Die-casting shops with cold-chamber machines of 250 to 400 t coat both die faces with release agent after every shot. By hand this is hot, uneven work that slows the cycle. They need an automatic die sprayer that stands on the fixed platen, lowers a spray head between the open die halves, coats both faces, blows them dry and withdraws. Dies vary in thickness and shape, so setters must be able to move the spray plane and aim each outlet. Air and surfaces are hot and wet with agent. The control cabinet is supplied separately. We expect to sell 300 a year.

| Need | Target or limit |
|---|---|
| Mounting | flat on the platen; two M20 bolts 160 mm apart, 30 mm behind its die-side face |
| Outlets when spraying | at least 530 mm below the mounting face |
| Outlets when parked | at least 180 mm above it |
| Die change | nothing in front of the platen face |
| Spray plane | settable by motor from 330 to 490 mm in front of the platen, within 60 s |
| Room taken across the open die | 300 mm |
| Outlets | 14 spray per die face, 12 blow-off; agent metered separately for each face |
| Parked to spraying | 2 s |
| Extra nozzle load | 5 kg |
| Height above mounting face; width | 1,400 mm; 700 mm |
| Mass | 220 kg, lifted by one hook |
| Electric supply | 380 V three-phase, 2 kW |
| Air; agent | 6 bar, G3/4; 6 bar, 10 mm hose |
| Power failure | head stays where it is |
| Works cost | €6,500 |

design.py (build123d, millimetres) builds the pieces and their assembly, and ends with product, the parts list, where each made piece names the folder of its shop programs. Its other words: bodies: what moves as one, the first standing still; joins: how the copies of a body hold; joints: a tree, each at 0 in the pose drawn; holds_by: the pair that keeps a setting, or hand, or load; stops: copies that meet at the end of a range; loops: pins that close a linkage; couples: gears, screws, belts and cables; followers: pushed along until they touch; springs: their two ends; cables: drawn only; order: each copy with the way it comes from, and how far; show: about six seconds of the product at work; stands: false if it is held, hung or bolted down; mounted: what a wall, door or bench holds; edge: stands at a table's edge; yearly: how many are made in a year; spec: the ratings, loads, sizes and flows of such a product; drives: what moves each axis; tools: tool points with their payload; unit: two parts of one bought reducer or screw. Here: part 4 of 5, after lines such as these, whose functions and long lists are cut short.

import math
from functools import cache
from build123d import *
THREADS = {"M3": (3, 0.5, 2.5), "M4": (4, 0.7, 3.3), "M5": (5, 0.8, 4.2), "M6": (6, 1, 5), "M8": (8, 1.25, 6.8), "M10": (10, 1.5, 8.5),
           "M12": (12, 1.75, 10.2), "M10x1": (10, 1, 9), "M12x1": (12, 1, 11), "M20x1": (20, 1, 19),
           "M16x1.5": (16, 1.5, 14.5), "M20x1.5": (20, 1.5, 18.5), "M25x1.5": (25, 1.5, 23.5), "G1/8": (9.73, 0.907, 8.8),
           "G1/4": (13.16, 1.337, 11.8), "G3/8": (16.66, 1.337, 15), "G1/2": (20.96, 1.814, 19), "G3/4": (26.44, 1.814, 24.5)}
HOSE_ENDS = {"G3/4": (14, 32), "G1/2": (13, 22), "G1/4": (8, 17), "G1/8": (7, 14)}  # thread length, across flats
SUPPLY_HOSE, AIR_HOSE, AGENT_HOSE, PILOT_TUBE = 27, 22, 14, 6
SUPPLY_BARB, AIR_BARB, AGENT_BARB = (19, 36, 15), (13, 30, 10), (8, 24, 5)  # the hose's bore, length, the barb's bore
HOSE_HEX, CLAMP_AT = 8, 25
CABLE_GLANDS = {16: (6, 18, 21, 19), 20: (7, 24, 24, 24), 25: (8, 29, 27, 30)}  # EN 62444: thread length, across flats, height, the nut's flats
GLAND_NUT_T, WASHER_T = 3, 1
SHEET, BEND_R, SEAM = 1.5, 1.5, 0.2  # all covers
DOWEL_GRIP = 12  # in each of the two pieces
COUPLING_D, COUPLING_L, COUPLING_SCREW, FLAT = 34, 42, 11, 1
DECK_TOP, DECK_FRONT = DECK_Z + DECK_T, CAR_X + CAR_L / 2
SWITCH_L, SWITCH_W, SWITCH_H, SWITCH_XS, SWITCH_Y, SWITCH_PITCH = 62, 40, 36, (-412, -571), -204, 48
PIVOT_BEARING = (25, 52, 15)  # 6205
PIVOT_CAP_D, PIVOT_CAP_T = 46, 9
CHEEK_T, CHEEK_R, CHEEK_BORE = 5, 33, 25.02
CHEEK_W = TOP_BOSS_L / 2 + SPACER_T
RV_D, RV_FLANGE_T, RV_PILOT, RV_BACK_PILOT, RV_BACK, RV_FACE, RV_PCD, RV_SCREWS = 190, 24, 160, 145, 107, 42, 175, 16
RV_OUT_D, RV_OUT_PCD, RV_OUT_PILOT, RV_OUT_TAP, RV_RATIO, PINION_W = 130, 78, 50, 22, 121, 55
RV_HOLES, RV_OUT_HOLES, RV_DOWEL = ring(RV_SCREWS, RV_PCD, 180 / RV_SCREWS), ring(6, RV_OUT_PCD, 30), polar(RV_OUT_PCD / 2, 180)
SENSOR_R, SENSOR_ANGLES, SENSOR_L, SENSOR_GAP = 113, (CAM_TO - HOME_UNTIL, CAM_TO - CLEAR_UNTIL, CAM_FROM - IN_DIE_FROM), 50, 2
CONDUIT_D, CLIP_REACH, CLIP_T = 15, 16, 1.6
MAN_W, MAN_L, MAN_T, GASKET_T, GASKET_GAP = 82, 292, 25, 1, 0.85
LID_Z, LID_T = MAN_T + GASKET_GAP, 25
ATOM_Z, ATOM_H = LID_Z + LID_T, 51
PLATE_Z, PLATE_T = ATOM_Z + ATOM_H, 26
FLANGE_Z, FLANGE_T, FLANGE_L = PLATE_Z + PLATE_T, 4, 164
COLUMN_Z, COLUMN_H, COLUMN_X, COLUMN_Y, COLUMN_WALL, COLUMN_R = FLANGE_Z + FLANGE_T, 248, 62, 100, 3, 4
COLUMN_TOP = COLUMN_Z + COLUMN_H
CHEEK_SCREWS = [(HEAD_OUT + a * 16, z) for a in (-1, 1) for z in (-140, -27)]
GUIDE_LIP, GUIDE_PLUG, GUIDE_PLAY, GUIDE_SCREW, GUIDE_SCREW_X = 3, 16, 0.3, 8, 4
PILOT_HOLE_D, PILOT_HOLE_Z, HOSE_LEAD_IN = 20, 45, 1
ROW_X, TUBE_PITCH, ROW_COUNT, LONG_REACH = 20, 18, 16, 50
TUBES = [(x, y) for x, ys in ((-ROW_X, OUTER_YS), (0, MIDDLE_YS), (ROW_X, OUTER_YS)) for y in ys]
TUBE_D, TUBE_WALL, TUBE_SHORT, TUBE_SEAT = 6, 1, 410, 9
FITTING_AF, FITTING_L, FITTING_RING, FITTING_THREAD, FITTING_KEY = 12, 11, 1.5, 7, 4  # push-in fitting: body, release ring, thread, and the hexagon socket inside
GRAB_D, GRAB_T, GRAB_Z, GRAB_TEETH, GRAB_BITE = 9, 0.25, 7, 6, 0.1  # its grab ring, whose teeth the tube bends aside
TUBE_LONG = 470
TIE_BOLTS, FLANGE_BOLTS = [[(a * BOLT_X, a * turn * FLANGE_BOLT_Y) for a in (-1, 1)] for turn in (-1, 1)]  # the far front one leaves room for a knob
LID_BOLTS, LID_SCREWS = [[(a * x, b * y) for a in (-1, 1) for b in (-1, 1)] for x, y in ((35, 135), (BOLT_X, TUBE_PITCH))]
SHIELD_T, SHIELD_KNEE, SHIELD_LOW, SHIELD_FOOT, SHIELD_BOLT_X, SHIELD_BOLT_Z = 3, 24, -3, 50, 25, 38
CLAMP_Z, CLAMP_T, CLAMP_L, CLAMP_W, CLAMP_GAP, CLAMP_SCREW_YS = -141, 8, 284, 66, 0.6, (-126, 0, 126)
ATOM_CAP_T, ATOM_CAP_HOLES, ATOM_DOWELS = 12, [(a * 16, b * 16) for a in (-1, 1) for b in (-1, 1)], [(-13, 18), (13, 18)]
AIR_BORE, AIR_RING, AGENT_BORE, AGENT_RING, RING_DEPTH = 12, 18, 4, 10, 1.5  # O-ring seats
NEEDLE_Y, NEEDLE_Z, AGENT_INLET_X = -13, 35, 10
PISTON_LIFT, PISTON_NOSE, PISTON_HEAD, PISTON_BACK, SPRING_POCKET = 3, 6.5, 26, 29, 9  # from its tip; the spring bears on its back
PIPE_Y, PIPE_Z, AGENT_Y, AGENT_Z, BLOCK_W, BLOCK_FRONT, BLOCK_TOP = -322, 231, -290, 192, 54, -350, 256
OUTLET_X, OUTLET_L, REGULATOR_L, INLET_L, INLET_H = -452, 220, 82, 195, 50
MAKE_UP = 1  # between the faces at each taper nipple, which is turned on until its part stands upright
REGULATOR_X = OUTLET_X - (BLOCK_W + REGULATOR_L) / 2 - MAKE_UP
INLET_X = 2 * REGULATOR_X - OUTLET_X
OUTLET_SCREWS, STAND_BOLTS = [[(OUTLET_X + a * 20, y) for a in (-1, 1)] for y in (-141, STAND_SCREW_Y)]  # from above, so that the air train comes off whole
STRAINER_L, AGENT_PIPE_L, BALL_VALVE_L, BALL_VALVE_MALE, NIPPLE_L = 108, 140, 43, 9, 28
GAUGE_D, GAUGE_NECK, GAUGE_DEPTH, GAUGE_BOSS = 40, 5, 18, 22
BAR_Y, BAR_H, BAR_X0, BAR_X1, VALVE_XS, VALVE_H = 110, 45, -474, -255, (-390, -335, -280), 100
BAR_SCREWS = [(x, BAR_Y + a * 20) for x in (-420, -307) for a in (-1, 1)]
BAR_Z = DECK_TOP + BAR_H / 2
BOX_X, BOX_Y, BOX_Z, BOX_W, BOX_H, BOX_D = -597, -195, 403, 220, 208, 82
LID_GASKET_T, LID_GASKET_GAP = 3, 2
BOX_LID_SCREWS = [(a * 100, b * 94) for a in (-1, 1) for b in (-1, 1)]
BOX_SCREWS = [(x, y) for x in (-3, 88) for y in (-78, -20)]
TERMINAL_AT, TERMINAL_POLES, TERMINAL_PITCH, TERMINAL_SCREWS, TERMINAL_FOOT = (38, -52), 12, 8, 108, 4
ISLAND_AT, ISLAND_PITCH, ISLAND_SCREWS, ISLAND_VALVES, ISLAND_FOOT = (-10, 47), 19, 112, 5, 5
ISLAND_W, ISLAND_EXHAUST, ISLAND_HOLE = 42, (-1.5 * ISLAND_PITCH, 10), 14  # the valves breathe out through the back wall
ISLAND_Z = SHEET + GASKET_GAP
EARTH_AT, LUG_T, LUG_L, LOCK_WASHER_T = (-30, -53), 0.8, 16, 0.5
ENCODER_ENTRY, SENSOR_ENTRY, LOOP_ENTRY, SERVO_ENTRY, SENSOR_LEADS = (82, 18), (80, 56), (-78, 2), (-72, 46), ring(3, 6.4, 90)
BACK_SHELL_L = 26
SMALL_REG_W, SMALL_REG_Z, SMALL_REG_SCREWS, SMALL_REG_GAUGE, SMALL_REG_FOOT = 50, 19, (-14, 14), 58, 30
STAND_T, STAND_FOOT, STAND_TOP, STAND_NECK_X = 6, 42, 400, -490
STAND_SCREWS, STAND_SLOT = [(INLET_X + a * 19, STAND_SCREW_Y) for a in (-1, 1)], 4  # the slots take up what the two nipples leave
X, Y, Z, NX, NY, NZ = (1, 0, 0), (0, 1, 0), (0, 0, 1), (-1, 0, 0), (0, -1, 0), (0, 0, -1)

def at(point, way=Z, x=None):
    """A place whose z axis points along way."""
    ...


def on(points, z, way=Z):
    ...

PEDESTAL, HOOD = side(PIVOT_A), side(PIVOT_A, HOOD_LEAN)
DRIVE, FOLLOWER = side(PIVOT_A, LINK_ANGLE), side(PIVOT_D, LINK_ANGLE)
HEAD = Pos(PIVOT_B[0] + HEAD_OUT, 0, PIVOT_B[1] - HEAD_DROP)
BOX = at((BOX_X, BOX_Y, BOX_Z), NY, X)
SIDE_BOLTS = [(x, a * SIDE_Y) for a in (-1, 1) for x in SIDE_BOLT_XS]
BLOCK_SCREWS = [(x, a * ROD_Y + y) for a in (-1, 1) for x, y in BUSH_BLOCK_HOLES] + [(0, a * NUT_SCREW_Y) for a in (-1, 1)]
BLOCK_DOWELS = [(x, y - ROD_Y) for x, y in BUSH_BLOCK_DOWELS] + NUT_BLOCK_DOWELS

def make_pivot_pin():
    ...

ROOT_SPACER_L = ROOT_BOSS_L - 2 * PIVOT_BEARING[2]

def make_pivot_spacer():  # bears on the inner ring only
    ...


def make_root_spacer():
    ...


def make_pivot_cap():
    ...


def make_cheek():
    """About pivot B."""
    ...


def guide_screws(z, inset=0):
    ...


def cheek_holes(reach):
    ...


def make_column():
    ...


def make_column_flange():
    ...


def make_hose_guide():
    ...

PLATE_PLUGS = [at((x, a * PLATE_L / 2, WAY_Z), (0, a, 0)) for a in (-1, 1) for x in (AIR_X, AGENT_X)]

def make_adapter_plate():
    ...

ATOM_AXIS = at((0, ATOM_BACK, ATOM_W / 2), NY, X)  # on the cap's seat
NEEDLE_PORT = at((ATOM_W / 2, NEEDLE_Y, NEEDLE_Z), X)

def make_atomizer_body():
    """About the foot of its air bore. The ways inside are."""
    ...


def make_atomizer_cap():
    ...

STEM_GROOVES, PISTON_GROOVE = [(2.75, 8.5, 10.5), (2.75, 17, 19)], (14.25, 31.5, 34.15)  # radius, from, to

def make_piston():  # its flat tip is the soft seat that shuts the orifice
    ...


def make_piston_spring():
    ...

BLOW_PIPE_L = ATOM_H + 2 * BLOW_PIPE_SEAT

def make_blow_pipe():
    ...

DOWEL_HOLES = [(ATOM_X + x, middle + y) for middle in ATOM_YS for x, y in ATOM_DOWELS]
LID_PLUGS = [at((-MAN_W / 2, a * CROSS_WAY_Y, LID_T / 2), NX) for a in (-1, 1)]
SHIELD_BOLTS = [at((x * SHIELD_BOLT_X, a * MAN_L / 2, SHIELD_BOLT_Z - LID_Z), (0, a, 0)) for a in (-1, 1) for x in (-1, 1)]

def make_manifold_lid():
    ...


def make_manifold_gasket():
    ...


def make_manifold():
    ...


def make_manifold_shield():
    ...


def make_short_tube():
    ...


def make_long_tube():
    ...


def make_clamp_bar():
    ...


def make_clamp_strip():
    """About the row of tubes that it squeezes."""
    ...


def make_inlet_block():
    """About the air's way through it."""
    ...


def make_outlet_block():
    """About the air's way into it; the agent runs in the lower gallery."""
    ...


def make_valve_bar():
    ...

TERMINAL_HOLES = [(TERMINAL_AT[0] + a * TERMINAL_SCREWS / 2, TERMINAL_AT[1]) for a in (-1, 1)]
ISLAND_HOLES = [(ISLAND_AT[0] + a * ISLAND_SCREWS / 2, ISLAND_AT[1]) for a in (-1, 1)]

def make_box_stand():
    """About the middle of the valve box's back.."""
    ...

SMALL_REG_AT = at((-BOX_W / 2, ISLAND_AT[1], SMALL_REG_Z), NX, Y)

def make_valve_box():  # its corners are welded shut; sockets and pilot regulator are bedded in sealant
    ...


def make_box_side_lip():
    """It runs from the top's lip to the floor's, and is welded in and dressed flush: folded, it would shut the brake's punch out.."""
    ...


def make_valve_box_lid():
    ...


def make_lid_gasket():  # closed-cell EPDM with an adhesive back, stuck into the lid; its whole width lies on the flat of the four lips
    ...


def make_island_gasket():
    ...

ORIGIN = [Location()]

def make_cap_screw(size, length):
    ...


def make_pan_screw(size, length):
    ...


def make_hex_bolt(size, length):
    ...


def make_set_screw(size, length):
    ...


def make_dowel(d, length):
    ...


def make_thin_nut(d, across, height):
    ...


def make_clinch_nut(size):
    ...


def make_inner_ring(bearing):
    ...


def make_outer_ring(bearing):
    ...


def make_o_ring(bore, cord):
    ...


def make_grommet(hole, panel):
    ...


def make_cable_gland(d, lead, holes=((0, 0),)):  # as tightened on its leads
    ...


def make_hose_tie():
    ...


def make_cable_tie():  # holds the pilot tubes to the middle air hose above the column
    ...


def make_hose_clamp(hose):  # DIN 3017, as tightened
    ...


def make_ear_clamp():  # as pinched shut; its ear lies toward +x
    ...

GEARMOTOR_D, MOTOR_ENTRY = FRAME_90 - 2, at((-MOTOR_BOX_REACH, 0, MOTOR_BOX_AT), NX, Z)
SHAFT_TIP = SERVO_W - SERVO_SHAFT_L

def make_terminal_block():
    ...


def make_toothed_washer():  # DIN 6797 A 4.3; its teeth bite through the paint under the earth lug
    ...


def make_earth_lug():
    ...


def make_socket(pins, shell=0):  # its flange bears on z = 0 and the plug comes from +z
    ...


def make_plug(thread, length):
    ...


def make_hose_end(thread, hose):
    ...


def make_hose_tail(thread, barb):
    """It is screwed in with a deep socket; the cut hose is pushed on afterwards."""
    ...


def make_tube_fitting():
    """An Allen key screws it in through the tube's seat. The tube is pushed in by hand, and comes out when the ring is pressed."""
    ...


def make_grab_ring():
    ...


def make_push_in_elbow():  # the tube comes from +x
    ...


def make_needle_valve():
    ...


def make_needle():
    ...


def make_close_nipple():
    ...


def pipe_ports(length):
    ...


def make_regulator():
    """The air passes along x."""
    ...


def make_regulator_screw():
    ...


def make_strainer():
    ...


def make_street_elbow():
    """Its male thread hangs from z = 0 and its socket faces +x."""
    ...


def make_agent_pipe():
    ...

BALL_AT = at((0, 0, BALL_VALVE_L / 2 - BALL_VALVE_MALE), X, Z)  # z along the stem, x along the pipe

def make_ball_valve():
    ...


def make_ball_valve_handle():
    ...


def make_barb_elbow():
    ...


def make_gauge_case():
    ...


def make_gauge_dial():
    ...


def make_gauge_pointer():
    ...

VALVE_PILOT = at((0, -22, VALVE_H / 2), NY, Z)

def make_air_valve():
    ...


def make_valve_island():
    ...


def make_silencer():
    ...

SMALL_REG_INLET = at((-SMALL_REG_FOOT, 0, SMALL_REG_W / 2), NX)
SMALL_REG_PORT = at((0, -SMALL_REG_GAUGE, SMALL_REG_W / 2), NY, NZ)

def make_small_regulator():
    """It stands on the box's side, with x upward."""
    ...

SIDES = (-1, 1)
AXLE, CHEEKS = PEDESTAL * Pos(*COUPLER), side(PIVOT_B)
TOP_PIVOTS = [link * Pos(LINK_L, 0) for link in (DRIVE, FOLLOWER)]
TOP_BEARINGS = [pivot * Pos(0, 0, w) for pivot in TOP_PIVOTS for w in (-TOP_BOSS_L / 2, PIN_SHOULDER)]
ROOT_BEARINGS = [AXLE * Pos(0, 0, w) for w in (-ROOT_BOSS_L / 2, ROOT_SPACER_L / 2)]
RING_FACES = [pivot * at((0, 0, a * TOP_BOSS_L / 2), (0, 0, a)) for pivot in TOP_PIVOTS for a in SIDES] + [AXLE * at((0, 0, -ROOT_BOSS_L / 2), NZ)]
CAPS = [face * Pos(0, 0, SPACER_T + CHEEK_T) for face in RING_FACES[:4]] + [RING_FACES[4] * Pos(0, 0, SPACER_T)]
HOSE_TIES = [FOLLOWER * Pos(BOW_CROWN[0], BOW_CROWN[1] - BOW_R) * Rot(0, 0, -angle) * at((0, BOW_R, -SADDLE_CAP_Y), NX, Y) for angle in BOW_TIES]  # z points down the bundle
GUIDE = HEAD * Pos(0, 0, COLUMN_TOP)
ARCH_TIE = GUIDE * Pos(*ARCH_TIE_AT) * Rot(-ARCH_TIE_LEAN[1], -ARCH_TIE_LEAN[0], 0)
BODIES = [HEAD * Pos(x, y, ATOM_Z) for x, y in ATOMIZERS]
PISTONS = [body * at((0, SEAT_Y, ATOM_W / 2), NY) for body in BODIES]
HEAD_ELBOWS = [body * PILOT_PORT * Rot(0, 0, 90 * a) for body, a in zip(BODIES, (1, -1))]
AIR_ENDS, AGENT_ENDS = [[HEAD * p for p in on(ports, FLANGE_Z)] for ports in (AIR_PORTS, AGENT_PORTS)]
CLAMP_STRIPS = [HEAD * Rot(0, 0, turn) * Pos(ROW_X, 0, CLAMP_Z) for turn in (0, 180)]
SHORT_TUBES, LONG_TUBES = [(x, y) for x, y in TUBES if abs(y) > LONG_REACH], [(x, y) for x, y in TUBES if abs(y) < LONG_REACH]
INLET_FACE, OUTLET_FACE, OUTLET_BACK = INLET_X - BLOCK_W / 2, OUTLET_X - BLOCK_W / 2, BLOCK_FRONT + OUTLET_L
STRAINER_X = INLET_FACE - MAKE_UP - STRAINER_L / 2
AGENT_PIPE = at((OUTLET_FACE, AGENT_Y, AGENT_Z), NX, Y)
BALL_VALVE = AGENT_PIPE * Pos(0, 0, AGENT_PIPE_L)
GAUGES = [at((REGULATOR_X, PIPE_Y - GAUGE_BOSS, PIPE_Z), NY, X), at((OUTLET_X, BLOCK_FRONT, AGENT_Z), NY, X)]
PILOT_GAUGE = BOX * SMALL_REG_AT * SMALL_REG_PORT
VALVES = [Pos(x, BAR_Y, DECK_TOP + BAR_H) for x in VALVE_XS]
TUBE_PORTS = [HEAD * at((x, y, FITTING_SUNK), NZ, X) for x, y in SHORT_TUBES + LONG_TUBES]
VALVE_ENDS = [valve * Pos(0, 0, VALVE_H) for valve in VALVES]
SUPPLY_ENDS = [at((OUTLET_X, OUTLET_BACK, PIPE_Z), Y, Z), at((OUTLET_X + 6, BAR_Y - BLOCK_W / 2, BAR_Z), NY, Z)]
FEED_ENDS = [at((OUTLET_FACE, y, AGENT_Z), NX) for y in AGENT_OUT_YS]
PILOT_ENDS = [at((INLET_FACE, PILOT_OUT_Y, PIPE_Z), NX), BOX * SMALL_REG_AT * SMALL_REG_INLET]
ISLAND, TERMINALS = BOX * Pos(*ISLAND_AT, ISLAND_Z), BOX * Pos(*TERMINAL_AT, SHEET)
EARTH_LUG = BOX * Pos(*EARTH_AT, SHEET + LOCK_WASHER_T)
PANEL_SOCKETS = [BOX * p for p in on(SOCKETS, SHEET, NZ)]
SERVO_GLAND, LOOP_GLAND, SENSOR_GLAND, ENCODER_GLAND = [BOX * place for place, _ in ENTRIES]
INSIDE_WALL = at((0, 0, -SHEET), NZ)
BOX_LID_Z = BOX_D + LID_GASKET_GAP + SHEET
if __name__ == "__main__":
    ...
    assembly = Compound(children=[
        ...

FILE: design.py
        ARCH_TIE * make_cable_tie(),  # Cable tie-1
        *[place * make_hose_tie() for place in HOSE_TIES],  # Hose tie
        *[place * make_inner_ring(PIVOT_BEARING) for place in TOP_BEARINGS + ROOT_BEARINGS],  # Pivot bearing inner
        *[place * make_outer_ring(PIVOT_BEARING) for place in TOP_BEARINGS + ROOT_BEARINGS],  # Pivot bearing outer
        *[pivot * make_pivot_pin() for pivot in TOP_PIVOTS],  # Pivot pin
        AXLE * Pos(0, 0, -ROOT_SPACER_L / 2) * make_root_spacer(),  # Root spacer-1
        *[place * make_pivot_spacer() for place in RING_FACES],  # Pivot spacer
        *[place * make_pivot_cap() for place in CAPS],  # Pivot cap
        *[place * Pos(0, 0, PIVOT_CAP_T) * make_cap_screw(8, 25) for place in CAPS],  # Pivot screw

        *[CHEEKS * Pos(0, 0, w) * make_cheek() for w in (-CHEEK_W - CHEEK_T, CHEEK_W)],  # Cheek
        *[CHEEKS * p * make_cap_screw(6, 12) for a in SIDES for p in on(CHEEK_SCREWS, a * (CHEEK_W + CHEEK_T), (0, 0, a))],  # Cheek screw
        HEAD * Pos(0, 0, COLUMN_Z) * make_column(),  # Column-1
        *[HEAD * Pos(0, 0, COLUMN_Z) * p * Rot(180, 0, 0) * make_clinch_nut(6) for p in cheek_holes(COLUMN_Y / 2 - COLUMN_WALL)],  # Column nut
        HEAD * at(((COLUMN_WALL - COLUMN_X) / 2, 0, COLUMN_Z + PILOT_HOLE_Z), NX) * make_grommet(PILOT_HOLE_D, COLUMN_WALL),  # Column grommet-1
        HEAD * Pos(0, 0, FLANGE_Z) * make_column_flange(),  # Column flange-1
        GUIDE * make_hose_guide(),  # Hose guide-1
        *[HEAD * p * make_cap_screw(4, 10) for p in guide_screws(COLUMN_TOP - GUIDE_SCREW)],  # Guide screw
        HEAD * Pos(0, 0, PLATE_Z) * make_adapter_plate(),  # Adapter plate-1
        *[HEAD * Pos(x, y, COLUMN_Z) * make_hex_bolt(8, 100) for x, y in TIE_BOLTS],  # Tie bolt
        *[HEAD * Pos(x, y, COLUMN_Z) * make_hex_bolt(8, 20) for x, y in FLANGE_BOLTS],  # Flange bolt
        *[HEAD * Pos(0, 0, PLATE_Z) * p * make_plug("G1/4", 10) for p in PLATE_PLUGS],  # Adapter plug
        *[place * make_hose_tail("G1/2", AIR_BARB) for place in AIR_ENDS],  # Head air hose end
        *[place * Pos(0, 0, CLAMP_AT) * make_ear_clamp() for place in AIR_ENDS],  # Head hose clamp
        *[place * make_hose_tail("G1/8", AGENT_BARB) for place in AGENT_ENDS],  # Head agent hose end
        *[body * make_atomizer_body() for body in BODIES],  # Atomizer body
        *[body * ATOM_AXIS * make_atomizer_cap() for body in BODIES],  # Atomizer cap
        *[body * ATOM_AXIS * p * make_cap_screw(4, 16) for body in BODIES for p in on(ATOM_CAP_HOLES, ATOM_CAP_T - 4.5)],  # Atomizer screw
        *[place * make_piston() for place in PISTONS],  # Piston
        *[place * Pos(0, 0, sum(PISTON_GROOVE[1:]) / 2) * make_o_ring(28, 2) for place in PISTONS],  # Piston O-ring
        *[place * Pos(0, 0, sum(groove[1:]) / 2) * make_o_ring(5.5, 1.5) for place in PISTONS for groove in STEM_GROOVES],  # Stem O-ring
        *[place * Pos(0, 0, PISTON_BACK) * make_piston_spring() for place in PISTONS],  # Piston spring
        *[body * NEEDLE_PORT * make_needle_valve() for body in BODIES],  # Needle valve
        *[body * NEEDLE_PORT * make_needle() for body in BODIES],  # Needle
        *[body * Pos(0, NEEDLE_Y, ATOM_H - 2) * make_set_screw(5, 5) for body in BODIES],  # Atomizer plug
        *[place * make_push_in_elbow() for place in HEAD_ELBOWS],  # Atomizer elbow
        *[HEAD * Pos(x, y, ATOM_Z - DOWEL_GRIP / 2) * make_dowel(4, DOWEL_GRIP) for x, y in DOWEL_HOLES],  # Atomizer dowel
        *[body * Pos(0, 0, z) * make_o_ring(AIR_RING - 4, 2) for z in (RING_DEPTH / 2, ATOM_H - RING_DEPTH / 2) for body in BODIES],  # Air O-ring
        *[body * Pos(AGENT_INLET_X, NEEDLE_Y, ATOM_H - RING_DEPTH / 2) * make_o_ring(AGENT_RING - 4, 2) for body in BODIES],  # Agent O-ring
        HEAD * Pos(0, 0, ATOM_Z + ATOM_H / 2) * make_blow_pipe(),  # Blow pipe-1
        *[HEAD * Pos(0, 0, ATOM_Z + ATOM_H / 2 + a * (BLOW_PIPE_L + RING_DEPTH) / 2) * make_o_ring(AIR_RING - 4, 2) for a in SIDES],  # Blow pipe O-ring
        HEAD * Pos(0, 0, LID_Z) * make_manifold_lid(),  # Manifold lid-1
        *[HEAD * Pos(0, 0, LID_Z) * p * make_plug("G1/4", 10) for p in LID_PLUGS],  # Lid plug
        HEAD * Pos(0, 0, MAN_T + GASKET_GAP / 2) * make_manifold_gasket(),  # Manifold gasket-1
        HEAD * make_manifold(),  # Manifold-1
        *[HEAD * Pos(x, y, ATOM_Z) * make_cap_screw(6, 40) for x, y in LID_BOLTS],  # Lid bolt
        *[HEAD * p * make_cap_screw(6, 30) for p in on(LID_SCREWS, 7, NZ)],  # Lid screw
        *[HEAD * at((0, a * MAN_L / 2, 0), (0, a, 0), (-a, 0, 0)) * make_manifold_shield() for a in SIDES],  # Manifold shield
        *[HEAD * Pos(0, 0, LID_Z) * p * Pos(0, 0, SHIELD_T) * make_hex_bolt(8, 16) for p in SHIELD_BOLTS],  # Shield bolt
        *[place * make_tube_fitting() for place in TUBE_PORTS],  # Tube fitting
        *[place * Pos(0, 0, GRAB_Z) * make_grab_ring() for place in TUBE_PORTS],  # Grab ring
        *[HEAD * Pos(x, y, TUBE_SEAT - TUBE_SHORT) * make_short_tube() for x, y in SHORT_TUBES],  # Short tube
        *[HEAD * Pos(x, y, TUBE_SEAT - TUBE_LONG) * make_long_tube() for x, y in LONG_TUBES],  # Long tube
        HEAD * Pos(0, 0, CLAMP_Z) * make_clamp_bar(),  # Clamp bar-1
        *[place * make_clamp_strip() for place in CLAMP_STRIPS],  # Clamp strip
        *[place * at((CLAMP_W / 2 - ROW_X, y, CLAMP_T / 2), X) * make_cap_screw(4, 20) for place in CLAMP_STRIPS for y in CLAMP_SCREW_YS],  # Clamp screw

        Pos(OUTLET_X, PIPE_Y, PIPE_Z) * make_outlet_block(),  # Outlet block-1
        *[p * make_cap_screw(6, 90) for p in on(OUTLET_SCREWS, BLOCK_TOP)],  # Outlet block screw
        at((OUTLET_X, OUTLET_BACK, AGENT_Z), Y) * make_plug("G1/2", 10),  # Agent plug-1
        Pos(REGULATOR_X, PIPE_Y, PIPE_Z) * make_regulator(),  # Regulator-1
        Pos(REGULATOR_X, PIPE_Y, PIPE_Z) * make_regulator_screw(),  # Regulator screw-1
        *[at((x - MAKE_UP / 2, PIPE_Y, PIPE_Z), X) * make_close_nipple() for x in (OUTLET_FACE, REGULATOR_X - REGULATOR_L / 2, INLET_FACE)],  # Close nipple
        Pos(INLET_X, PIPE_Y, PIPE_Z) * make_inlet_block(),  # Inlet block-1
        *[place * make_plug("G3/4", 12) for place in (at((INLET_X, BLOCK_FRONT + INLET_L, PIPE_Z), Y), at((BAR_X0, BAR_Y, BAR_Z), NX))],  # Air plug
        Pos(STRAINER_X, PIPE_Y, PIPE_Z) * make_strainer(),  # Strainer-1
        at((STRAINER_X - STRAINER_L / 2, PIPE_Y, PIPE_Z), NX, (0, -1, -1)) * make_street_elbow(),  # Inlet elbow-1
        AGENT_PIPE * make_agent_pipe(),  # Agent pipe-1
        BALL_VALVE * make_ball_valve(),  # Ball valve-1
        BALL_VALVE * BALL_AT * make_ball_valve_handle(),  # Ball valve handle-1
        BALL_VALVE * Pos(0, 0, BALL_VALVE_L - BALL_VALVE_MALE) * Rot(0, 0, 150) * make_barb_elbow(),  # Agent elbow-1
        *[place * make_gauge_case() for place in GAUGES],  # Gauge case
        *[place * make_gauge_dial() for place in GAUGES],  # Gauge dial
        *[place * make_gauge_pointer() for place in GAUGES],  # Gauge pointer
        Pos(BAR_X0, BAR_Y, BAR_Z) * make_valve_bar(),  # Valve bar-1
        *[p * make_cap_screw(6, 55) for p in on(BAR_SCREWS, DECK_TOP + BAR_H)],  # Valve bar screw
        *[place * make_air_valve() for place in VALVES],  # Air valve
        *[place * VALVE_PILOT * make_push_in_elbow() for place in VALVES],  # Valve elbow
        *[place * make_hose_tail("G3/4", AIR_BARB) for place in VALVE_ENDS],  # Air hose end
        *[place * Pos(0, 0, CLAMP_AT) * make_hose_clamp(AIR_HOSE) for place in VALVE_ENDS],  # Hose clamp
        *[place * make_hose_tail("G3/4", SUPPLY_BARB) for place in SUPPLY_ENDS],  # Supply hose end
        *[place * Pos(0, 0, CLAMP_AT) * make_hose_clamp(SUPPLY_HOSE) for place in SUPPLY_ENDS],  # Supply hose clamp
        *[place * make_hose_end("G1/4", AGENT_HOSE) for place in FEED_ENDS + PILOT_ENDS],  # Small hose end

        BOX * make_box_stand(),  # Box stand-1
        *[p * make_cap_screw(6, 20) for p in on(STAND_SCREWS, BLOCK_TOP + STAND_T)],  # Stand screw
        *[p * make_cap_screw(6, 100) for p in on(STAND_BOLTS, BLOCK_TOP + STAND_T)],  # Stand bolt
        BOX * make_valve_box(),  # Valve box-1
        *[BOX * Rot(0, 0, turn) * Pos(BOX_W / 2 - SHEET, 0, BOX_D) * make_box_side_lip() for turn in (0, 180)],  # Box side lip
        *[BOX * p * make_cap_screw(6, 8) for p in on(BOX_SCREWS, SHEET)],  # Box screw
        *[BOX * p * make_clinch_nut(4) for p in on(BOX_LID_SCREWS, BOX_D - SHEET, NZ) + on(ISLAND_HOLES + [EARTH_AT], 0, NZ)],  # Box nut
        BOX * Pos(*EARTH_AT, SHEET) * make_toothed_washer(),  # Earth lock washer-1
        EARTH_LUG * make_earth_lug(),  # Earth lug-1
        EARTH_LUG * Pos(0, 0, LUG_T) * make_pan_screw(4, 6),  # Earth screw-1
        ISLAND * make_valve_island(),  # Valve island-1
        ISLAND * Pos(0, 0, -GASKET_GAP / 2) * make_island_gasket(),  # Island gasket-1
        ISLAND * at((*ISLAND_EXHAUST, -9), NZ) * make_silencer(),  # Silencer-1
        *[BOX * p * make_cap_screw(4, 10) for p in on(ISLAND_HOLES, ISLAND_Z + ISLAND_FOOT)],  # Island screw
        TERMINALS * make_terminal_block(),  # Terminal block-1
        *[BOX * p * make_pan_screw(3, 10) for p in on(TERMINAL_HOLES, SHEET + TERMINAL_FOOT)],  # Terminal screw
        PANEL_SOCKETS[0] * make_socket(4, BACK_SHELL_L),  # Servo socket-1
        PANEL_SOCKETS[1] * make_socket(2),  # Brake socket-1
        PANEL_SOCKETS[2] * make_socket(9),  # Encoder socket-1
        PANEL_SOCKETS[3] * make_socket(15),  # Control socket-1
        *[place * Pos(0, 0, SHEET) * make_thin_nut(20, 24, 3) for place in PANEL_SOCKETS],  # Socket nut
        *[place * make_cable_gland(25, CONDUIT_D) for place in (SERVO_GLAND, LOOP_GLAND)],  # Conduit gland
        *[place * INSIDE_WALL * make_thin_nut(25, CABLE_GLANDS[25][3], GLAND_NUT_T) for place in (SERVO_GLAND, LOOP_GLAND)],  # Conduit gland nut
        SENSOR_GLAND * make_cable_gland(20, 4, tuple(SENSOR_LEADS)),  # Sensor gland-1
        SENSOR_GLAND * INSIDE_WALL * make_thin_nut(20, CABLE_GLANDS[20][3], GLAND_NUT_T),  # Sensor gland nut-1
        ENCODER_GLAND * make_cable_gland(16, 7),  # Encoder gland-1
        ENCODER_GLAND * INSIDE_WALL * make_thin_nut(16, CABLE_GLANDS[16][3], GLAND_NUT_T),  # Encoder gland nut-1
        BOX * SMALL_REG_AT * make_small_regulator(),  # Pilot regulator-1
        *[BOX * SMALL_REG_AT * at((x, 0, -SHEET), NZ) * make_hex_bolt(4, 8) for x in SMALL_REG_SCREWS],  # Pilot regulator screw
        PILOT_GAUGE * make_gauge_case(),  # Pilot gauge case-1
        PILOT_GAUGE * make_gauge_dial(),  # Pilot gauge dial-1
        PILOT_GAUGE * make_gauge_pointer(),  # Pilot gauge pointer-1
        BOX * Pos(0, 0, BOX_D + LID_GASKET_GAP / 2) * make_lid_gasket(),  # Lid gasket-1
        BOX * at((0, 0, BOX_LID_Z), NZ, X) * make_valve_box_lid(),  # Valve box lid-1
        *[BOX * p * make_pan_screw(4, 10) for p in on(BOX_LID_SCREWS, BOX_LID_Z)],  # Box lid screw
    ])


# ================================================================ product
S235, C45, DC01, STAINLESS, ALUMINIUM = "mild steel S235", "steel C45", "steel DC01", "stainless steel 304", "aluminium 6061-T6"
ORANGE, CREAM, BLACK, BLACKENED, BRUSHED, ZINC, RUBBER = "#f5600f paint", "#dddbcf paint", "black paint", "blackened steel", "stainless steel", "zinc steel", "black rubber"
ANODISED, GOLD = "#1d1d20 anodised aluminium", "#c08a28 anodised aluminium"
HARD_STAINLESS = "hardened stainless steel"  # clinch nuts of type SP, made for stainless sheet
PIECES, COUNT, MOVING = {}, {}, {}


def made(name, count, material, finish, **more):
    COUNT[name], PIECES[name] = count, {"folder": name.lower().replace(" ", "_"), "material": material, "finish": finish, **more}


def standard(size, finish, **counts):
    for name, count in counts.items():
        name = name.replace("_", " ").replace("O ring", "O-ring")
        COUNT[name], PIECES[name] = count, {"bought": size, "finish": finish}


def bought(name, count, unit, material, finish, grams, *threads, **more):
    COUNT[name], PIECES[name] = count, {"bought": unit, "material": material, "finish": finish, "grams": grams, "threads": [t for listed in threads for t in listed], **more}


def spot(place, x=0, y=0, z=0):
    return [round(v, 3) for v in (place * Pos(x, y, z)).position]


def threaded(size, length, places=ORIGIN, male=True):
    d, pitch, _ = THREADS[size]
    return [{"male": male, "d": d, "pitch": pitch, "from": spot(p), "to": spot(p, z=-length)} for p in places]


def tapped(size, length, places):
    return threaded(size, length, places, False)


made("Base plate", 1, S235, ORANGE)
made("End plate", 2, S235, ORANGE)
made("Guide rod", 2, "hardened shaft steel", "chrome")
made("Bearing cap", 1, S235, BLACKENED)
made("Motor mount", 1, ALUMINIUM, "aluminium")
made("Slide cover", 1, STAINLESS, BRUSHED)
made("Side strip", 2, STAINLESS, BRUSHED)
made("Slide motor cover", 1, DC01, CREAM)
made("Switch dog", 1, S235, BLACKENED)
made("Under plate", 1, S235, ORANGE)
made("Bush block", 2, ALUMINIUM, "aluminium")
made("Bush", 4, "phosphor bronze", "bronze")
made("Nut block", 1, ALUMINIUM, "aluminium")
made("Side block", 2, S235, BLACKENED)
made("Notice plate", 1, "brass C260", "brass")
made("Carriage plate", 1, S235, ORANGE)
made("Pedestal", 1, S235, ORANGE)
made("Gusset", 1, S235, ORANGE)
made("Buffer bracket", 1, "alloy steel 42CrMo4", BLACKENED)
made("Home stop", 1, S235, ORANGE)
made("Switch angle", 1, S235, ORANGE)
made("Shelf", 1, S235, ORANGE)
made("Hose guard", 1, STAINLESS, BRUSHED)
made("Motor adapter", 1, ALUMINIUM, "aluminium")
for name in ("Hood wrapper", "Hood face", "Motor cover flange", "Motor cover wrapper", "Motor cover face", "Valve box", "Valve box lid"):
    made(name, 1, DC01, CREAM)
for name in ("Drive hub", "Drive tube", "Root boss", "Follower tube", "Hose tab"):
    made(name, 1, S235, ORANGE)
made("Top boss", 2, S235, ORANGE)
made("Cam", 1, S235, ZINC)
made("Stub axle", 1, C45, BLACKENED)
made("Hose saddle", 1, "acetal (POM)", "black plastic")
made("Pivot pin", 2, C45, BLACKENED)
made("Root spacer", 1, C45, BLACKENED)
made("Pivot spacer", 5, C45, BLACKENED)
made("Pivot cap", 5, C45, BLACKENED)
made("Cheek", 2, STAINLESS, BRUSHED)
made("Column", 1, STAINLESS, BRUSHED)
made("Column flange", 1, STAINLESS, BRUSHED)
made("Hose guide", 1, "acetal (POM)", "black plastic")
made("Adapter plate", 1, ALUMINIUM, ANODISED)
made("Atomizer body", 2, ALUMINIUM, GOLD)
made("Atomizer cap", 2, ALUMINIUM, GOLD)
made("Piston", 2, "acetal (POM)", "white plastic")
made("Piston spring", 2, STAINLESS, BRUSHED)
made("Blow pipe", 1, ALUMINIUM, ANODISED)
made("Manifold lid", 1, ALUMINIUM, ANODISED)
made("Manifold gasket", 1, "rubber NBR", RUBBER)
made("Manifold", 1, ALUMINIUM, "aluminium")
made("Manifold shield", 2, STAINLESS, BRUSHED)
made("Short tube", len(SHORT_TUBES), "copper", "copper")
made("Long tube", len(LONG_TUBES), "copper", "copper")
made("Clamp bar", 1, ALUMINIUM, "aluminium")
made("Clamp strip", 2, ALUMINIUM, "aluminium")
for name in ("Outlet block", "Inlet block", "Valve bar"):
    made(name, 1, ALUMINIUM, ANODISED)
made("Box stand", 1, S235, BLACK)
made("Stop arm", 1, S235, ORANGE)
made("Lid gasket", 1, "foam", RUBBER)
made("Island gasket", 1, "rubber NBR", RUBBER)
made("Saddle cap", 1, ALUMINIUM, ANODISED)
made("Box side lip", 2, DC01, CREAM)

standard("ISO4762 M4x10", BLACKENED, Island_screw=2, Guide_screw=4)
standard("ISO4762 M4x16", BRUSHED, Atomizer_screw=8)
standard("ISO4762 M4x20", BRUSHED, Clamp_screw=6)
standard("ISO4762 M5x10", BLACKENED, Slide_cover_screw=4, Skirt_screw=4, Strip_screw=10, Slide_motor_cover_screw=4, Switch_screw=5, Hood_screw=4, Motor_cover_screw=5)
standard("ISO4762 M5x16", BLACKENED, Lead_nut_screw=4)
standard("ISO4762 M5x25", BRUSHED, Saddle_screw=2)
standard("ISO4762 M5x40", BLACKENED, Draw_bolt=1, Saddle_cap_screw=2)
standard("ISO4762 M5x45", BLACKENED, Dog_screw=1)
standard("ISO4762 M6x8", BRUSHED, Box_screw=4)
standard("ISO4762 M6x12", BRUSHED, Cheek_screw=8, Guard_screw=2, Guard_foot_screw=2)
standard("ISO4762 M6x16", BLACKENED, Cam_screw=3)
standard("ISO4762 M6x20", BRUSHED, Bearing_cap_screw=4, Stand_screw=2)
standard("ISO4762 M6x30", BRUSHED, Lid_screw=4)
standard("ISO4762 M6x40", BRUSHED, Lid_bolt=4)
standard("ISO4762 M6x55", BLACKENED, Valve_bar_screw=4)
standard("ISO4762 M6x60", BLACKENED, Motor_mount_screw=4)
standard("ISO4762 M6x90", BLACKENED, Outlet_block_screw=2)
standard("ISO4762 M6x100", BLACKENED, Stand_bolt=2)
standard("ISO4762 M8x10", BLACKENED, Clip_screw=1)
standard("ISO4762 M8x16", BLACKENED, Angle_screw=2)
standard("ISO4762 M8x25", BLACKENED, Bracket_screw=2, Shelf_screw=2, Pivot_screw=5)
standard("ISO4762 M8x30", BLACKENED, Servo_screw=4)
standard("ISO4762 M8x35", BLACKENED, Axle_screw=4, Block_screw=len(BLOCK_SCREWS))
standard("ISO4762 M8x55", BLACKENED, Reducer_screw=RV_SCREWS)
standard("ISO4762 M8x75", BLACKENED, Gearmotor_screw=4)
standard("ISO4762 M10x25", BLACKENED, End_plate_screw=8)
standard("ISO4762 M10x110", BLACKENED, Side_bolt=len(SIDE_BOLTS))
standard("ISO4762 M12x70", BLACKENED, Hub_screw=len(RV_OUT_HOLES))
standard("ISO7045 M3x6", ZINC, Notice_screw=2)
standard("ISO7045 M3x10", ZINC, Terminal_screw=2)
standard("ISO7045 M4x6", ZINC, Earth_screw=1)
standard("ISO7045 M4x10", ZINC, Box_lid_screw=4)

standard("ISO7089 M5", ZINC, Cover_washer=18, Saddle_washer=2)
standard("ISO4017 M4x8", ZINC, Pilot_regulator_screw=2)
standard("ISO4017 M8x16", BRUSHED, Shield_bolt=4)
standard("ISO4017 M8x20", BRUSHED, Flange_bolt=2)
standard("ISO4017 M8x100", BRUSHED, Tie_bolt=2)
standard("ISO4026 M5x5", BRUSHED, Atomizer_plug=2)
standard("ISO4026 M5x10", BLACKENED, Coupling_set_screw=2)
standard("ISO4026 M8x16", BLACKENED, Rod_set_screw=4)
standard("ISO2338 4x12", BRUSHED, Atomizer_dowel=4)
standard("ISO2338 6x16", "steel", Block_dowel=len(BLOCK_DOWELS))
standard("ISO2338 8x24", "steel", End_plate_dowel=4)
standard("ISO2338 10x24", "steel", Hub_dowel=1)
standard("ISO4035 M12x1", ZINC, Proximity_switch_nut=3)
standard("CLINCH M4", ZINC, Box_nut=7)
standard("CLINCH M5", ZINC, Hood_nut=5)
standard("CLINCH M5", HARD_STAINLESS, Dog_nut=1)
standard("CLINCH M6", HARD_STAINLESS, Column_nut=8)
standard("BEARING 6202", "steel", Screw_bearing_inner=2, Screw_bearing_outer=2)  # 6202-2RS: a rubber seal on each side, greased for life
standard("BEARING 6205", "steel", Pivot_bearing_inner=6, Pivot_bearing_outer=6)  # 6205-2RS, likewise
standard("ORING 6x2", RUBBER, Agent_O_ring=2)
standard("ORING 5.5x1.5", RUBBER, Stem_O_ring=4)
standard("ORING 14x2", RUBBER, Air_O_ring=4, Blow_pipe_O_ring=2)
standard("ORING 28x2", RUBBER, Piston_O_ring=2)
standard("ORING 53x2", RUBBER, Hub_O_ring=1)
standard("ORING 145x2", RUBBER, Reducer_O_ring=1)

LEAD_SET, GEARED, REDUCER = "lead screw Tr20x4 with bronze flange nut, ends machined", "three-phase gear motor 380 V 90 W, 12.5:1, IP54, with terminal box", "cycloidal reducer RV-40E, 121:1"
SERVO, LIMIT = "AC servo motor 110 frame, 220 V 1.8 kW, 6 N m, with 24 V brake, thermal protector and absolute encoder", "roller lever limit switch 24 V 6 A, IP67"
REGULATOR, NEEDLE, BALL = "air regulator G3/4, 0.5 to 10 bar", "needle valve cartridge M8", "mini ball valve G3/8, male to female, 15 bar"
GAUGE, BLACK_GAUGE, BUFFER = "slim back-entry gauge 40, 0 to 10 bar, G1/8, steel case", "slim back-entry gauge 40, 0 to 10 bar, G1/8, black case", "polyurethane stop buffer 28 x 30 M8"
bought("Lead screw", 1, LEAD_SET, C45, "steel", 1050)
bought("Lead nut", 1, LEAD_SET, "phosphor bronze", "bronze", 260)
bought("Coupling", 1, "jaw coupling 34 x 42, bores 12 and 15", "aluminium", "aluminium", 85, tapped("M5", 11, [at((0, COUPLING_D / 2, a * COUPLING_SCREW), Y) for a in SIDES]))
bought("Gearmotor", 1, GEARED, "aluminium", "grey paint", 4600, tapped("M20x1", 10, [MOTOR_ENTRY]))
bought("Gearmotor shaft", 1, GEARED, C45, "steel", 85)
bought("Bumper", 2, "rubber stop buffer 20 x 20 M6", "rubber NBR", RUBBER, 14, threaded("M6", 10))
bought("Buffer", 1, BUFFER, "steel", ZINC, 85, threaded("M8", 10))
bought("Buffer pad", 1, BUFFER, "TPU", "#b0a45c plastic", 10)
bought("Home buffer", 1, "polyurethane stop buffer 40 x 40 M8, 80 Shore A", "TPU", "#b0a45c plastic", 85, threaded("M8", 10))
bought("Grease nipple", 2, "grease nipple M6, DIN 71412 C, 90 degrees", "steel", ZINC, 8, threaded("M6", 5.5))
bought("Grease plug", 2, "taper screw plug DIN906 R1/8", "steel", ORANGE, 4, threaded("G1/8", 8))
bought("Reducer plug", 2, "taper screw plug DIN906 R1/8", "steel", ZINC, 4, threaded("G1/8", 8))
bought("Adapter plug", 4, "taper screw plug DIN906 R1/4", STAINLESS, BLACKENED, 8, threaded("G1/4", 10))
bought("Lid plug", 2, "taper screw plug DIN906 R1/4", STAINLESS, BLACKENED, 8, threaded("G1/4", 10))
bought("Agent plug", 1, "taper screw plug DIN906 R1/2", "brass", "brass", 22, threaded("G1/2", 10))
bought("Air plug", 2, "taper screw plug DIN906 R3/4", "brass", "brass", 42, threaded("G3/4", 12))
bought("Eye bolt", 1, "grade 8 eye bolt M10, 1000 kg straight, 250 kg at any slant", "alloy steel 42CrMo4", ZINC, 93, threaded("M10", 17))
bought("Conduit clip", 1, "steel P-clip 15 mm, M8", "steel", "brass", 7)
bought("Limit switch", 2, LIMIT, "aluminium", "#c4c1b4 paint", 230, tapped("M5", 9, [at((a * SWITCH_PITCH / 2, b * SWITCH_H / 2, 0), (0, b, 0)) for a in SIDES for b in SIDES]))
bought("Limit switch gland", 2, LIMIT, "PA6", "black plastic", 8)
bought("Limit switch lever", 2, LIMIT, STAINLESS, BRUSHED, 30)
bought("Conduit tee", 1, "conduit tee 15 mm", "PA6", "black plastic", 12, tapped("M5", 9, ORIGIN))
bought("Reducer case", 1, REDUCER, "steel", "steel", 4200)
bought("Reducer output", 1, REDUCER, "steel", "steel", 5100, tapped("M12", RV_OUT_TAP, on(RV_OUT_HOLES, RV_FACE, NZ)))
bought("Reducer input gear", 1, REDUCER, "steel", "steel", 350)
bought("Shaft seal", 1, "rotary shaft seal 35 x 52 x 7, type A, nbr", "rubber", RUBBER, 18)
bought("Servo motor", 1, SERVO, "aluminium", BLACK, 8200)
bought("Servo shaft", 1, SERVO, C45, "steel", 245, tapped("M5", 13, on([(0, 0)], SHAFT_TIP, NZ)))
bought("Servo key", 1, "parallel key DIN6885 A 6 x 6 x 32", C45, "steel", 9)
bought("Proximity switch", 3, "inductive proximity switch M12x1, 24 V, 4 mm, flush, PNP, NO + NC", "brass", "nickel", 30, threaded("M12x1", SENSOR_L - 6, [at((0, 0, 0), NZ)]))
bought("Head air hose end", 3, "hose barb G1/2, for 13 mm hose, 16 bar", "brass", "brass", 65, threaded("G1/2", HOSE_ENDS["G1/2"][0]))
bought("Head agent hose end", 2, "push-on hose barb G1/8, for 8 mm self-gripping hose, 16 bar", "brass", "brass", 18, threaded("G1/8", HOSE_ENDS["G1/8"][0]))
bought("Air hose end", 3, "hose barb G3/4, for 13 mm hose", "brass", "brass", 120, threaded("G3/4", HOSE_ENDS["G3/4"][0]))
bought("Supply hose end", 2, "hose barb G3/4, for 19 mm hose", "brass", "brass", 120, threaded("G3/4", HOSE_ENDS["G3/4"][0]))
bought("Hose clamp", 3, "worm-drive hose clamp DIN3017, 16 to 27 mm", STAINLESS, BRUSHED, 14)
bought("Supply hose clamp", 2, "worm-drive hose clamp DIN3017, 20 to 32 mm", STAINLESS, BRUSHED, 15)
bought("Head hose clamp", 3, "stepless one-ear hose clamp, 19.4 to 22.6 mm", STAINLESS, BRUSHED, 4)
bought("Small hose end", 4, "swivel hose end G1/4, for 8 mm hose", "brass", "brass", 32, threaded("G1/4", HOSE_ENDS["G1/4"][0]))
bought("Needle valve", 2, NEEDLE, "brass", "brass", 9, threaded("M8", 6.5))
bought("Needle", 2, NEEDLE, STAINLESS, "black plastic", 8)
bought("Atomizer elbow", 2, "push-in elbow M5, 6 mm tube, 10 bar", "brass", "black plastic", 7, threaded("M5", 4))
bought("Valve elbow", 3, "push-in elbow M5, 6 mm tube, 10 bar", "brass", "black plastic", 7, threaded("M5", 4))
PUSH_IN = "all-brass push-in fitting M10x1 with hexagon socket, 6 mm copper tube, stainless grab ring, FKM seal, 16 bar, 150 C"
bought("Tube fitting", len(TUBES), PUSH_IN, "brass", "brass", 10, threaded("M10x1", FITTING_THREAD))
bought("Grab ring", len(TUBES), PUSH_IN, "stainless spring steel 301", BRUSHED, 0.07, flexible=True)
bought("Regulator", 1, REGULATOR, "aluminium", "#6aa3b0 paint", 700, tapped("G3/4", 16, pipe_ports(REGULATOR_L)), tapped("G1/8", 10, [at((0, -GAUGE_BOSS, 0), NY)]),
       tapped("M8", 30, on([(0, 0)], 127)))
bought("Regulator screw", 1, REGULATOR, "steel", ZINC, 35, threaded("M8", 45, on([(0, 0)], 145)))
bought("Close nipple", 3, "close nipple R3/4 x 28, taper", "brass", "brass", 55, threaded("G3/4", NIPPLE_L / 2, [at((0, 0, 0), way) for way in (Z, NZ)]))
bought("Strainer", 1, "Y strainer G3/4, 16 bar", STAINLESS, "#a3a3a3 paint", 420, tapped("G3/4", 16, pipe_ports(STRAINER_L)))
bought("Inlet elbow", 1, "street elbow G3/4", "brass", "brass", 170, threaded("G3/4", 14), tapped("G3/4", 13, [at((24, 0, 20), X)]))
bought("Agent pipe", 1, "extension G3/8 x 140, male to female", "brass", "brass", 215, threaded("G3/8", 10), tapped("G3/8", 11, on([(0, 0)], AGENT_PIPE_L)))
bought("Ball valve", 1, BALL, "brass", "brass", 68, threaded("G3/8", BALL_VALVE_MALE), tapped("G3/8", 11, on([(0, 0)], BALL_VALVE_L - BALL_VALVE_MALE)))
bought("Ball valve handle", 1, BALL, "brass", BLACK, 7)
bought("Agent elbow", 1, "elbow hose barb fitting R3/8, hose 10 mm", "brass", "brass", 68, threaded("G3/8", 9))
bought("Gauge case", 2, GAUGE, STAINLESS, "chrome", 60, threaded("G1/8", 8))
bought("Gauge dial", 2, GAUGE, "aluminium", "white paint", 1.5)
bought("Gauge pointer", 2, GAUGE, "aluminium", BLACK, 0.2)
bought("Pilot gauge case", 1, BLACK_GAUGE, "steel", BLACK, 60, threaded("G1/8", 8))
bought("Pilot gauge dial", 1, BLACK_GAUGE, "aluminium", "dark grey paint", 1.5)
bought("Pilot gauge pointer", 1, BLACK_GAUGE, "aluminium", ORANGE, 0.2)
bought("Air valve", 3, "air-operated axial valve G3/4, normally closed, 10 bar", "brass", "brass", 750, threaded("G3/4", 12), tapped("G3/4", 17, on([(0, 0)], VALVE_H)), tapped("M5", 6, [VALVE_PILOT]))
bought("Valve island", 1, "valve island, five 3/2 solenoid valves 24 V 3 W, common exhaust", "aluminium", "light grey paint", 850, tapped("G1/8", 10, on([ISLAND_EXHAUST], -9, NZ)))
bought("Silencer", 1, "sintered bronze silencer G1/8", "sintered bronze", "bronze", 9, threaded("G1/8", 6))
bought("Terminal block", 1, "barrier terminal block, 12 poles, 600 V 15 A", "PA6", "black plastic", 70)
for name, rating in (("Servo", "4 poles, 500 V 25 A, with insulating back shell"), ("Brake", "2 poles, 500 V 25 A"), ("Encoder", "9 poles, 250 V 5 A"), ("Control", "15 poles, 250 V 5 A")):
    bought(f"{name} socket", 1, f"circular panel socket 20 mm, IP67, {rating}", "zinc", "nickel", 22, threaded("M20x1", 13, on([(0, 0)], 13)))  # no plug fits another's socket
bought("Slide socket", 1, "circular screw-in socket 20 mm, IP67, 5 poles, 500 V 10 A", "zinc", "nickel", 22, threaded("M20x1", 6.5, on([(0, 0)], -2.5)))
for name, count, d, holds, grams, nut in (("Conduit", 2, 25, "for 15 mm conduit", 60, 6), ("Sensor", 1, 20, "with a seal for three 4 mm cables", 38, 4), ("Encoder", 1, 16, "for shielded 7 mm cable", 20, 2.5)):
    bought(f"{name} gland", count, f"brass cable gland M{d} x 1.5, {holds}, IP68", "brass", "nickel", grams, threaded(f"M{d}x1.5", CABLE_GLANDS[d][0]))
    bought(f"{name} gland nut", count, f"gland locknut M{d} x 1.5", "brass", "nickel", nut, tapped(f"M{d}x1.5", GLAND_NUT_T, on([(0, 0)], GLAND_NUT_T)))
bought("Side washer", len(SIDE_BOLTS), "serrated safety washer M10, 16 x 1", "spring steel", ZINC, 0.9)
bought("Safety washer", 4, "serrated safety washer M8, 13 x 0.8", "spring steel", ZINC, 0.5)
bought("Earth lock washer", 1, "toothed lock washer DIN6797 A, M4", "spring steel", ZINC, 0.1)
bought("Earth lug", 1, "ring terminal M4, 4 mm2", "copper", "nickel", 1.5)
bought("Edge trim", 1, "rubber edge trim for 1.5 mm sheet, 80 long", "rubber", RUBBER, 1)
bought("Socket nut", 4, "panel nut M20x1", "brass", "nickel", 4, tapped("M20x1", 3, on([(0, 0)], 3)))
bought("Column grommet", 1, "rubber grommet for a 20 mm hole, 3 mm panel", "rubber", RUBBER, 2)
bought("Cable tie", 1, "cable tie 140 x 3.6", "PA6", "black plastic", 0.7)
bought("Hose tie", len(HOSE_TIES), "cable tie 140 x 3.6", "PA6", "black plastic", 0.7)
bought("Pilot regulator", 1, "air regulator G1/4, 0.5 to 8.5 bar", "aluminium", BLACK, 210, tapped("G1/4", 11, [SMALL_REG_INLET]), tapped("G1/8", 10, [SMALL_REG_PORT]),
       tapped("M4", 9, on([(x, 0) for x in SMALL_REG_SCREWS], 0, NZ)))


def copies(names):
    """A piece's name stands for all its copies, and "Screw-3:6" for a run of them."""
    found = []
    for name in names.split(", "):
        piece, _, run = (name, "", f"1:{COUNT[name]}") if name in COUNT else name.rpartition("-")
        found += [f"{piece}-{k}" for k in range(int(run.split(":")[0]), int(run.split(":")[-1]) + 1)]
    return found


def put(way=None, travel=60, **bodies):
    """One step of the order; it also enters its copies in their bodies."""
    names = []
    for body, listed in bodies.items():
        MOVING.setdefault(body, []).extend(copies(listed))
        names += copies(listed)
    return {"put": names, "from": list(way), "travel": travel} if way else {"put": names}


def spun(**bodies):
    """A part that is screwed onto its nipple, about the air's way."""
    return {**put(NX, NIPPLE_L / 2 + 4, **bodies), "lead": THREADS["G3/4"][1], "at": [REGULATOR_X, PIPE_Y, PIPE_Z]}


def group(name, way, travel, *steps):
    return [{"group": name, "steps": list(steps)}, {"put": ["@" + name], "from": list(way), "travel": travel} if way else {"put": ["@" + name]}]


def turned(frame, way):
    return [round(v, 6) for v in Vector(spot(frame, *way)) - Vector(spot(frame))]


def pairs(first, second, how):
    ones, others = copies(first), copies(second)
    return [[name, others[k * len(others) // len(ones)], how] for k, name in enumerate(ones)]


ALONG_LINK, BEHIND_LINK, HOOD_FRONT, HOOD_REAR = turned(DRIVE, X), turned(DRIVE, Y), turned(HOOD, X), turned(HOOD, NX)
MOVING["base"] = []
ORDER = [
    put(base="Base plate"),
    put(Z, base="End plate dowel"),
    *group("slider", Z, 150,
           put(carriage="Under plate"),
           put(Z, carriage="Block dowel"), put(Z, carriage="Bush block, Nut block"),
           put(NZ, carriage="Block screw-1:4, Block screw-9:10"),
           put(NX, carriage="Bush-1:2, Grease nipple, Bumper"),
           put(X, carriage="Bush-3:4"),
           put(NY, carriage="Grease plug-1"), put(Y, carriage="Grease plug-2"),
           put(X, 400, spindle="Lead screw", carriage="Lead nut"),
           put(X, carriage="Lead nut screw"),
           put(X, 400, base="Guide rod"),
           put(X, base="End plate-1"), put(NX, 80, base="End plate-2"),
           put(X, spindle="Screw bearing inner-1", base="Screw bearing outer-1"),
           put(NX, spindle="Screw bearing inner-2", base="Screw bearing outer-2"),
           put(Z, base="Rod set screw"),
           put(NZ, carriage="Block screw-5:8")),
    put(NZ, base="End plate screw"),
    put(X, base="Bearing cap"), put(X, base="Bearing cap screw"),
    put(NX, base="Motor mount"), put(NX, 100, base="Motor mount screw"),
    put(NX, 80, spindle="Coupling"),
    put(NX, base="Gearmotor", spindle="Gearmotor shaft"), put(NX, 220, base="Gearmotor screw"),
    put(Z, spindle="Coupling set screw"), put(Y, base="Slide socket"),
    *group("slide cover", Z, 120, put(base="Slide cover"), put(Y, base="Dog nut")),
    put(Z, base="Cover washer-1:4"), put(Z, base="Slide cover screw"),
    put(NY, base="Side strip-1, Switch dog"), put(Y, base="Side strip-2"),
    put(NY, base="Cover washer-5:6, Cover washer-9:13"), put(Y, base="Cover washer-7:8, Cover washer-14:18"),
    put(NY, 80, base="Skirt screw-1:2, Strip screw-1:5, Dog screw"), put(Y, base="Skirt screw-3:4, Strip screw-6:10"),
    put(Z, 120, base="Slide motor cover"),
    put(NY, 130, base="Slide motor cover screw-1:2"), put(Y, 130, base="Slide motor cover screw-3:4"),
    put(Z, 100, carriage="Side block"),
    *group("deck", Z, 60,
           put(carriage="Carriage plate"),
           put(Z, carriage="Pedestal"), put(Z, 400, carriage="Gusset, Home stop"),
           put(Z, carriage="Eye bolt"), put(NX, carriage="Home buffer")),
    put(NZ, carriage="Side washer"), put(NZ, 130, carriage="Side bolt"),
    put(NY, carriage="Notice plate"), put(NY, carriage="Notice screw"),
    *group("switches", NY, 200,
           put(carriage="Switch angle"),
           put(NZ, carriage="Limit switch-1, Limit switch gland-1", rear_lever="Limit switch lever-1"),
           put(NZ, carriage="Limit switch-2, Limit switch gland-2", front_lever="Limit switch lever-2"),
           put(NZ, carriage="Conduit tee"), put(Z, carriage="Switch screw")),
    put(NY, carriage="Safety washer-1:2"), put(NY, carriage="Angle screw"),
    put(Z, carriage="Shelf"), put(Z, carriage="Safety washer-3:4"), put(Z, carriage="Shelf screw"),

    put(NY, 100, carriage="Reducer case", drive_link="Reducer output"),
    put(NY, carriage="Reducer O-ring"), put(NY, 80, carriage="Motor adapter"), put(NY, carriage="Shaft seal"), put(NY, 120, carriage="Reducer screw"),
    put(turned(HOOD, Y), 30, carriage="Reducer plug-1"),
    *group("servo", NY, 110, put(carriage="Servo motor", rotor="Servo shaft"), put(turned(HOOD, Y), rotor="Servo key"), put(Y, 80, rotor="Reducer input gear"), put(Y, rotor="Draw bolt")),
    put(NY, 320, carriage="Servo screw"),
    put(NY, 100, carriage="Proximity switch"), put(NY, 100, carriage="Proximity switch nut"),
    put(Y, carriage="Stub axle"), put(NY, 100, carriage="Axle screw"),
    *group("drive link", Y, 100,
           put(drive_link="Drive hub"), put(ALONG_LINK, drive_link="Drive tube"), put(ALONG_LINK, drive_link="Top boss-1"), put(NZ, drive_link="Stop arm"),
           put(Y, head="Pivot bearing inner-1", drive_link="Pivot bearing outer-1"), put(NY, 130, head="Pivot pin-1"),
           put(NY, head="Pivot bearing inner-2", drive_link="Pivot bearing outer-2"),
           put(NY, drive_link="Cam, Hub dowel, Hub O-ring"), put(NY, drive_link="Cam screw")),
    put(Y, 100, drive_link="Hub screw, Reducer plug-2"),
    *group("follower", Y, 100,
           put(follower="Root boss"), put(ALONG_LINK, follower="Follower tube"), put(ALONG_LINK, follower="Top boss-2"),
           put(BEHIND_LINK, follower="Hose tab"), put(BEHIND_LINK, follower="Hose saddle"), put(NY, follower="Saddle screw"),
           put(Y, head="Pivot bearing inner-3", follower="Pivot bearing outer-3"), put(NY, 130, head="Pivot pin-2"),
           put(NY, head="Pivot bearing inner-4", follower="Pivot bearing outer-4"),
           put(Y, carriage="Pivot bearing inner-5", follower="Pivot bearing outer-5"), put(NY, carriage="Root spacer"),
           put(NY, carriage="Pivot bearing inner-6", follower="Pivot bearing outer-6")),
    put(Y, carriage="Pivot spacer-5, Buffer bracket"), put(Y, carriage="Pivot cap-5, Bracket screw"), put(Y, carriage="Pivot screw-5"),
    put(Z, 30, carriage="Buffer, Buffer pad"),
    put(Y, head="Pivot spacer-1, Pivot spacer-3"), put(NY, head="Pivot spacer-2, Pivot spacer-4"),
    put(Y, head="Cheek-1"), put(NY, head="Cheek-2"),
    put(Y, head="Pivot cap-1, Pivot cap-3"), put(NY, head="Pivot cap-2, Pivot cap-4"),
    put(Y, head="Pivot screw-1, Pivot screw-3"), put(NY, head="Pivot screw-2, Pivot screw-4"),

    *group("head", X, 150,
           put(head="Manifold"), put(Z, head="Manifold gasket"), put(Z, head="Manifold lid"),
           put(Z, head="Lid bolt, Atomizer dowel, Blow pipe O-ring-1"), put(NZ, head="Lid screw, Tube fitting, Grab ring"), put(NX, head="Lid plug"),
           put(NY, head="Manifold shield-1"), put(Y, head="Manifold shield-2"), put(NY, head="Shield bolt-1:2"), put(Y, head="Shield bolt-3:4"),
           *[step for n, piston, needle in ((1, "near_piston", "near_needle"), (2, "far_piston", "far_needle")) for step in group(
               f"atomizer {n}", Z, 60,
               put(head=f"Atomizer body-{n}"),
               *group(f"piston {n}", NY, 70, put(**{piston: f"Piston-{n}"}), put(Y, **{piston: f"Piston O-ring-{n}, Stem O-ring-{2 * n - 1}:{2 * n}"})),
               put(NY, head=f"Piston spring-{n}"), put(NY, head=f"Atomizer cap-{n}"), put(NY, head=f"Atomizer screw-{4 * n - 3}:{4 * n}"),
               put(X, head=f"Needle valve-{n}", **{needle: f"Needle-{n}"}), put(NX, head=f"Atomizer elbow-{n}"),
               put(NZ, head=f"Air O-ring-{n}"), put(Z, head=f"Air O-ring-{n + 2}, Agent O-ring-{n}, Atomizer plug-{n}"))],
           put(Z, 80, head="Blow pipe"), put(Z, head="Blow pipe O-ring-2"), put(Z, head="Adapter plate"),
           put(NY, head="Adapter plug-1:2"), put(Y, head="Adapter plug-3:4"), put(Z, head="Head air hose end"), put(Z, head="Head agent hose end"), put(Z, head="Head hose clamp"),
           *group("column", Z, 80, put(head="Column flange"), put(Z, head="Column"),
                  *[{**put(head=f"Column nut-{run}"), "path": [[0, shift, 0], [0, 0, 200]]} for run, shift in (("1:4", 20), ("5:8", -20))], put(NX, head="Column grommet")),
           put(Z, 120, head="Tie bolt, Flange bolt, Hose guide"),
           *[put(way, head=f"Guide screw-{n}") for n, way in enumerate((X, NX, Y, NY), 1)],
           put(NZ, head="Short tube, Long tube"), put(NZ, 400, head="Clamp bar"),
           put(X, head="Clamp strip-1"), put(NX, head="Clamp strip-2"), put(X, head="Clamp screw-1:3"), put(NX, head="Clamp screw-4:6")),
    put(Y, head="Cheek screw-1:4"), put(NY, head="Cheek screw-5:8"),

    # The air train is screwed together on the bench, where each part is free to turn; the agent line follows it.
    *group("air train", Z, 100,
           put(carriage="Outlet block"), put(NX, carriage="Close nipple-1"),
           spun(carriage="Regulator, Regulator screw"), put(NX, carriage="Close nipple-2"),
           spun(carriage="Inlet block"), put(NX, carriage="Close nipple-3"),
           spun(carriage="Strainer"), spun(carriage="Inlet elbow"),
           put(Y, carriage="Agent plug, Supply hose end-1, Air plug-1"), put(Y, carriage="Supply hose clamp-1"),
           put(NX, carriage="Small hose end-1:3"), put(NX, 160, carriage="Agent pipe"),
           put(NX, carriage="Ball valve", handle="Ball valve handle"), put(NX, carriage="Agent elbow"),
           *[put(NY, carriage=f"Gauge case-{n}, Gauge dial-{n}, Gauge pointer-{n}") for n in (1, 2)]),
    put(Z, 120, carriage="Outlet block screw"),
    *group("valves", Z, 100,
           put(carriage="Valve bar"), put(NX, carriage="Air plug-2"), put(NY, carriage="Supply hose end-2"),
           put(Z, carriage="Air valve"), put(Z, carriage="Air hose end"), put(NY, carriage="Valve elbow"),
           put(Z, carriage="Hose clamp"), put(NY, carriage="Supply hose clamp-2")),
    put(Z, 200, carriage="Valve bar screw"),
    put(Z, 100, carriage="Box stand"), put(Z, 160, carriage="Stand screw, Stand bolt"),
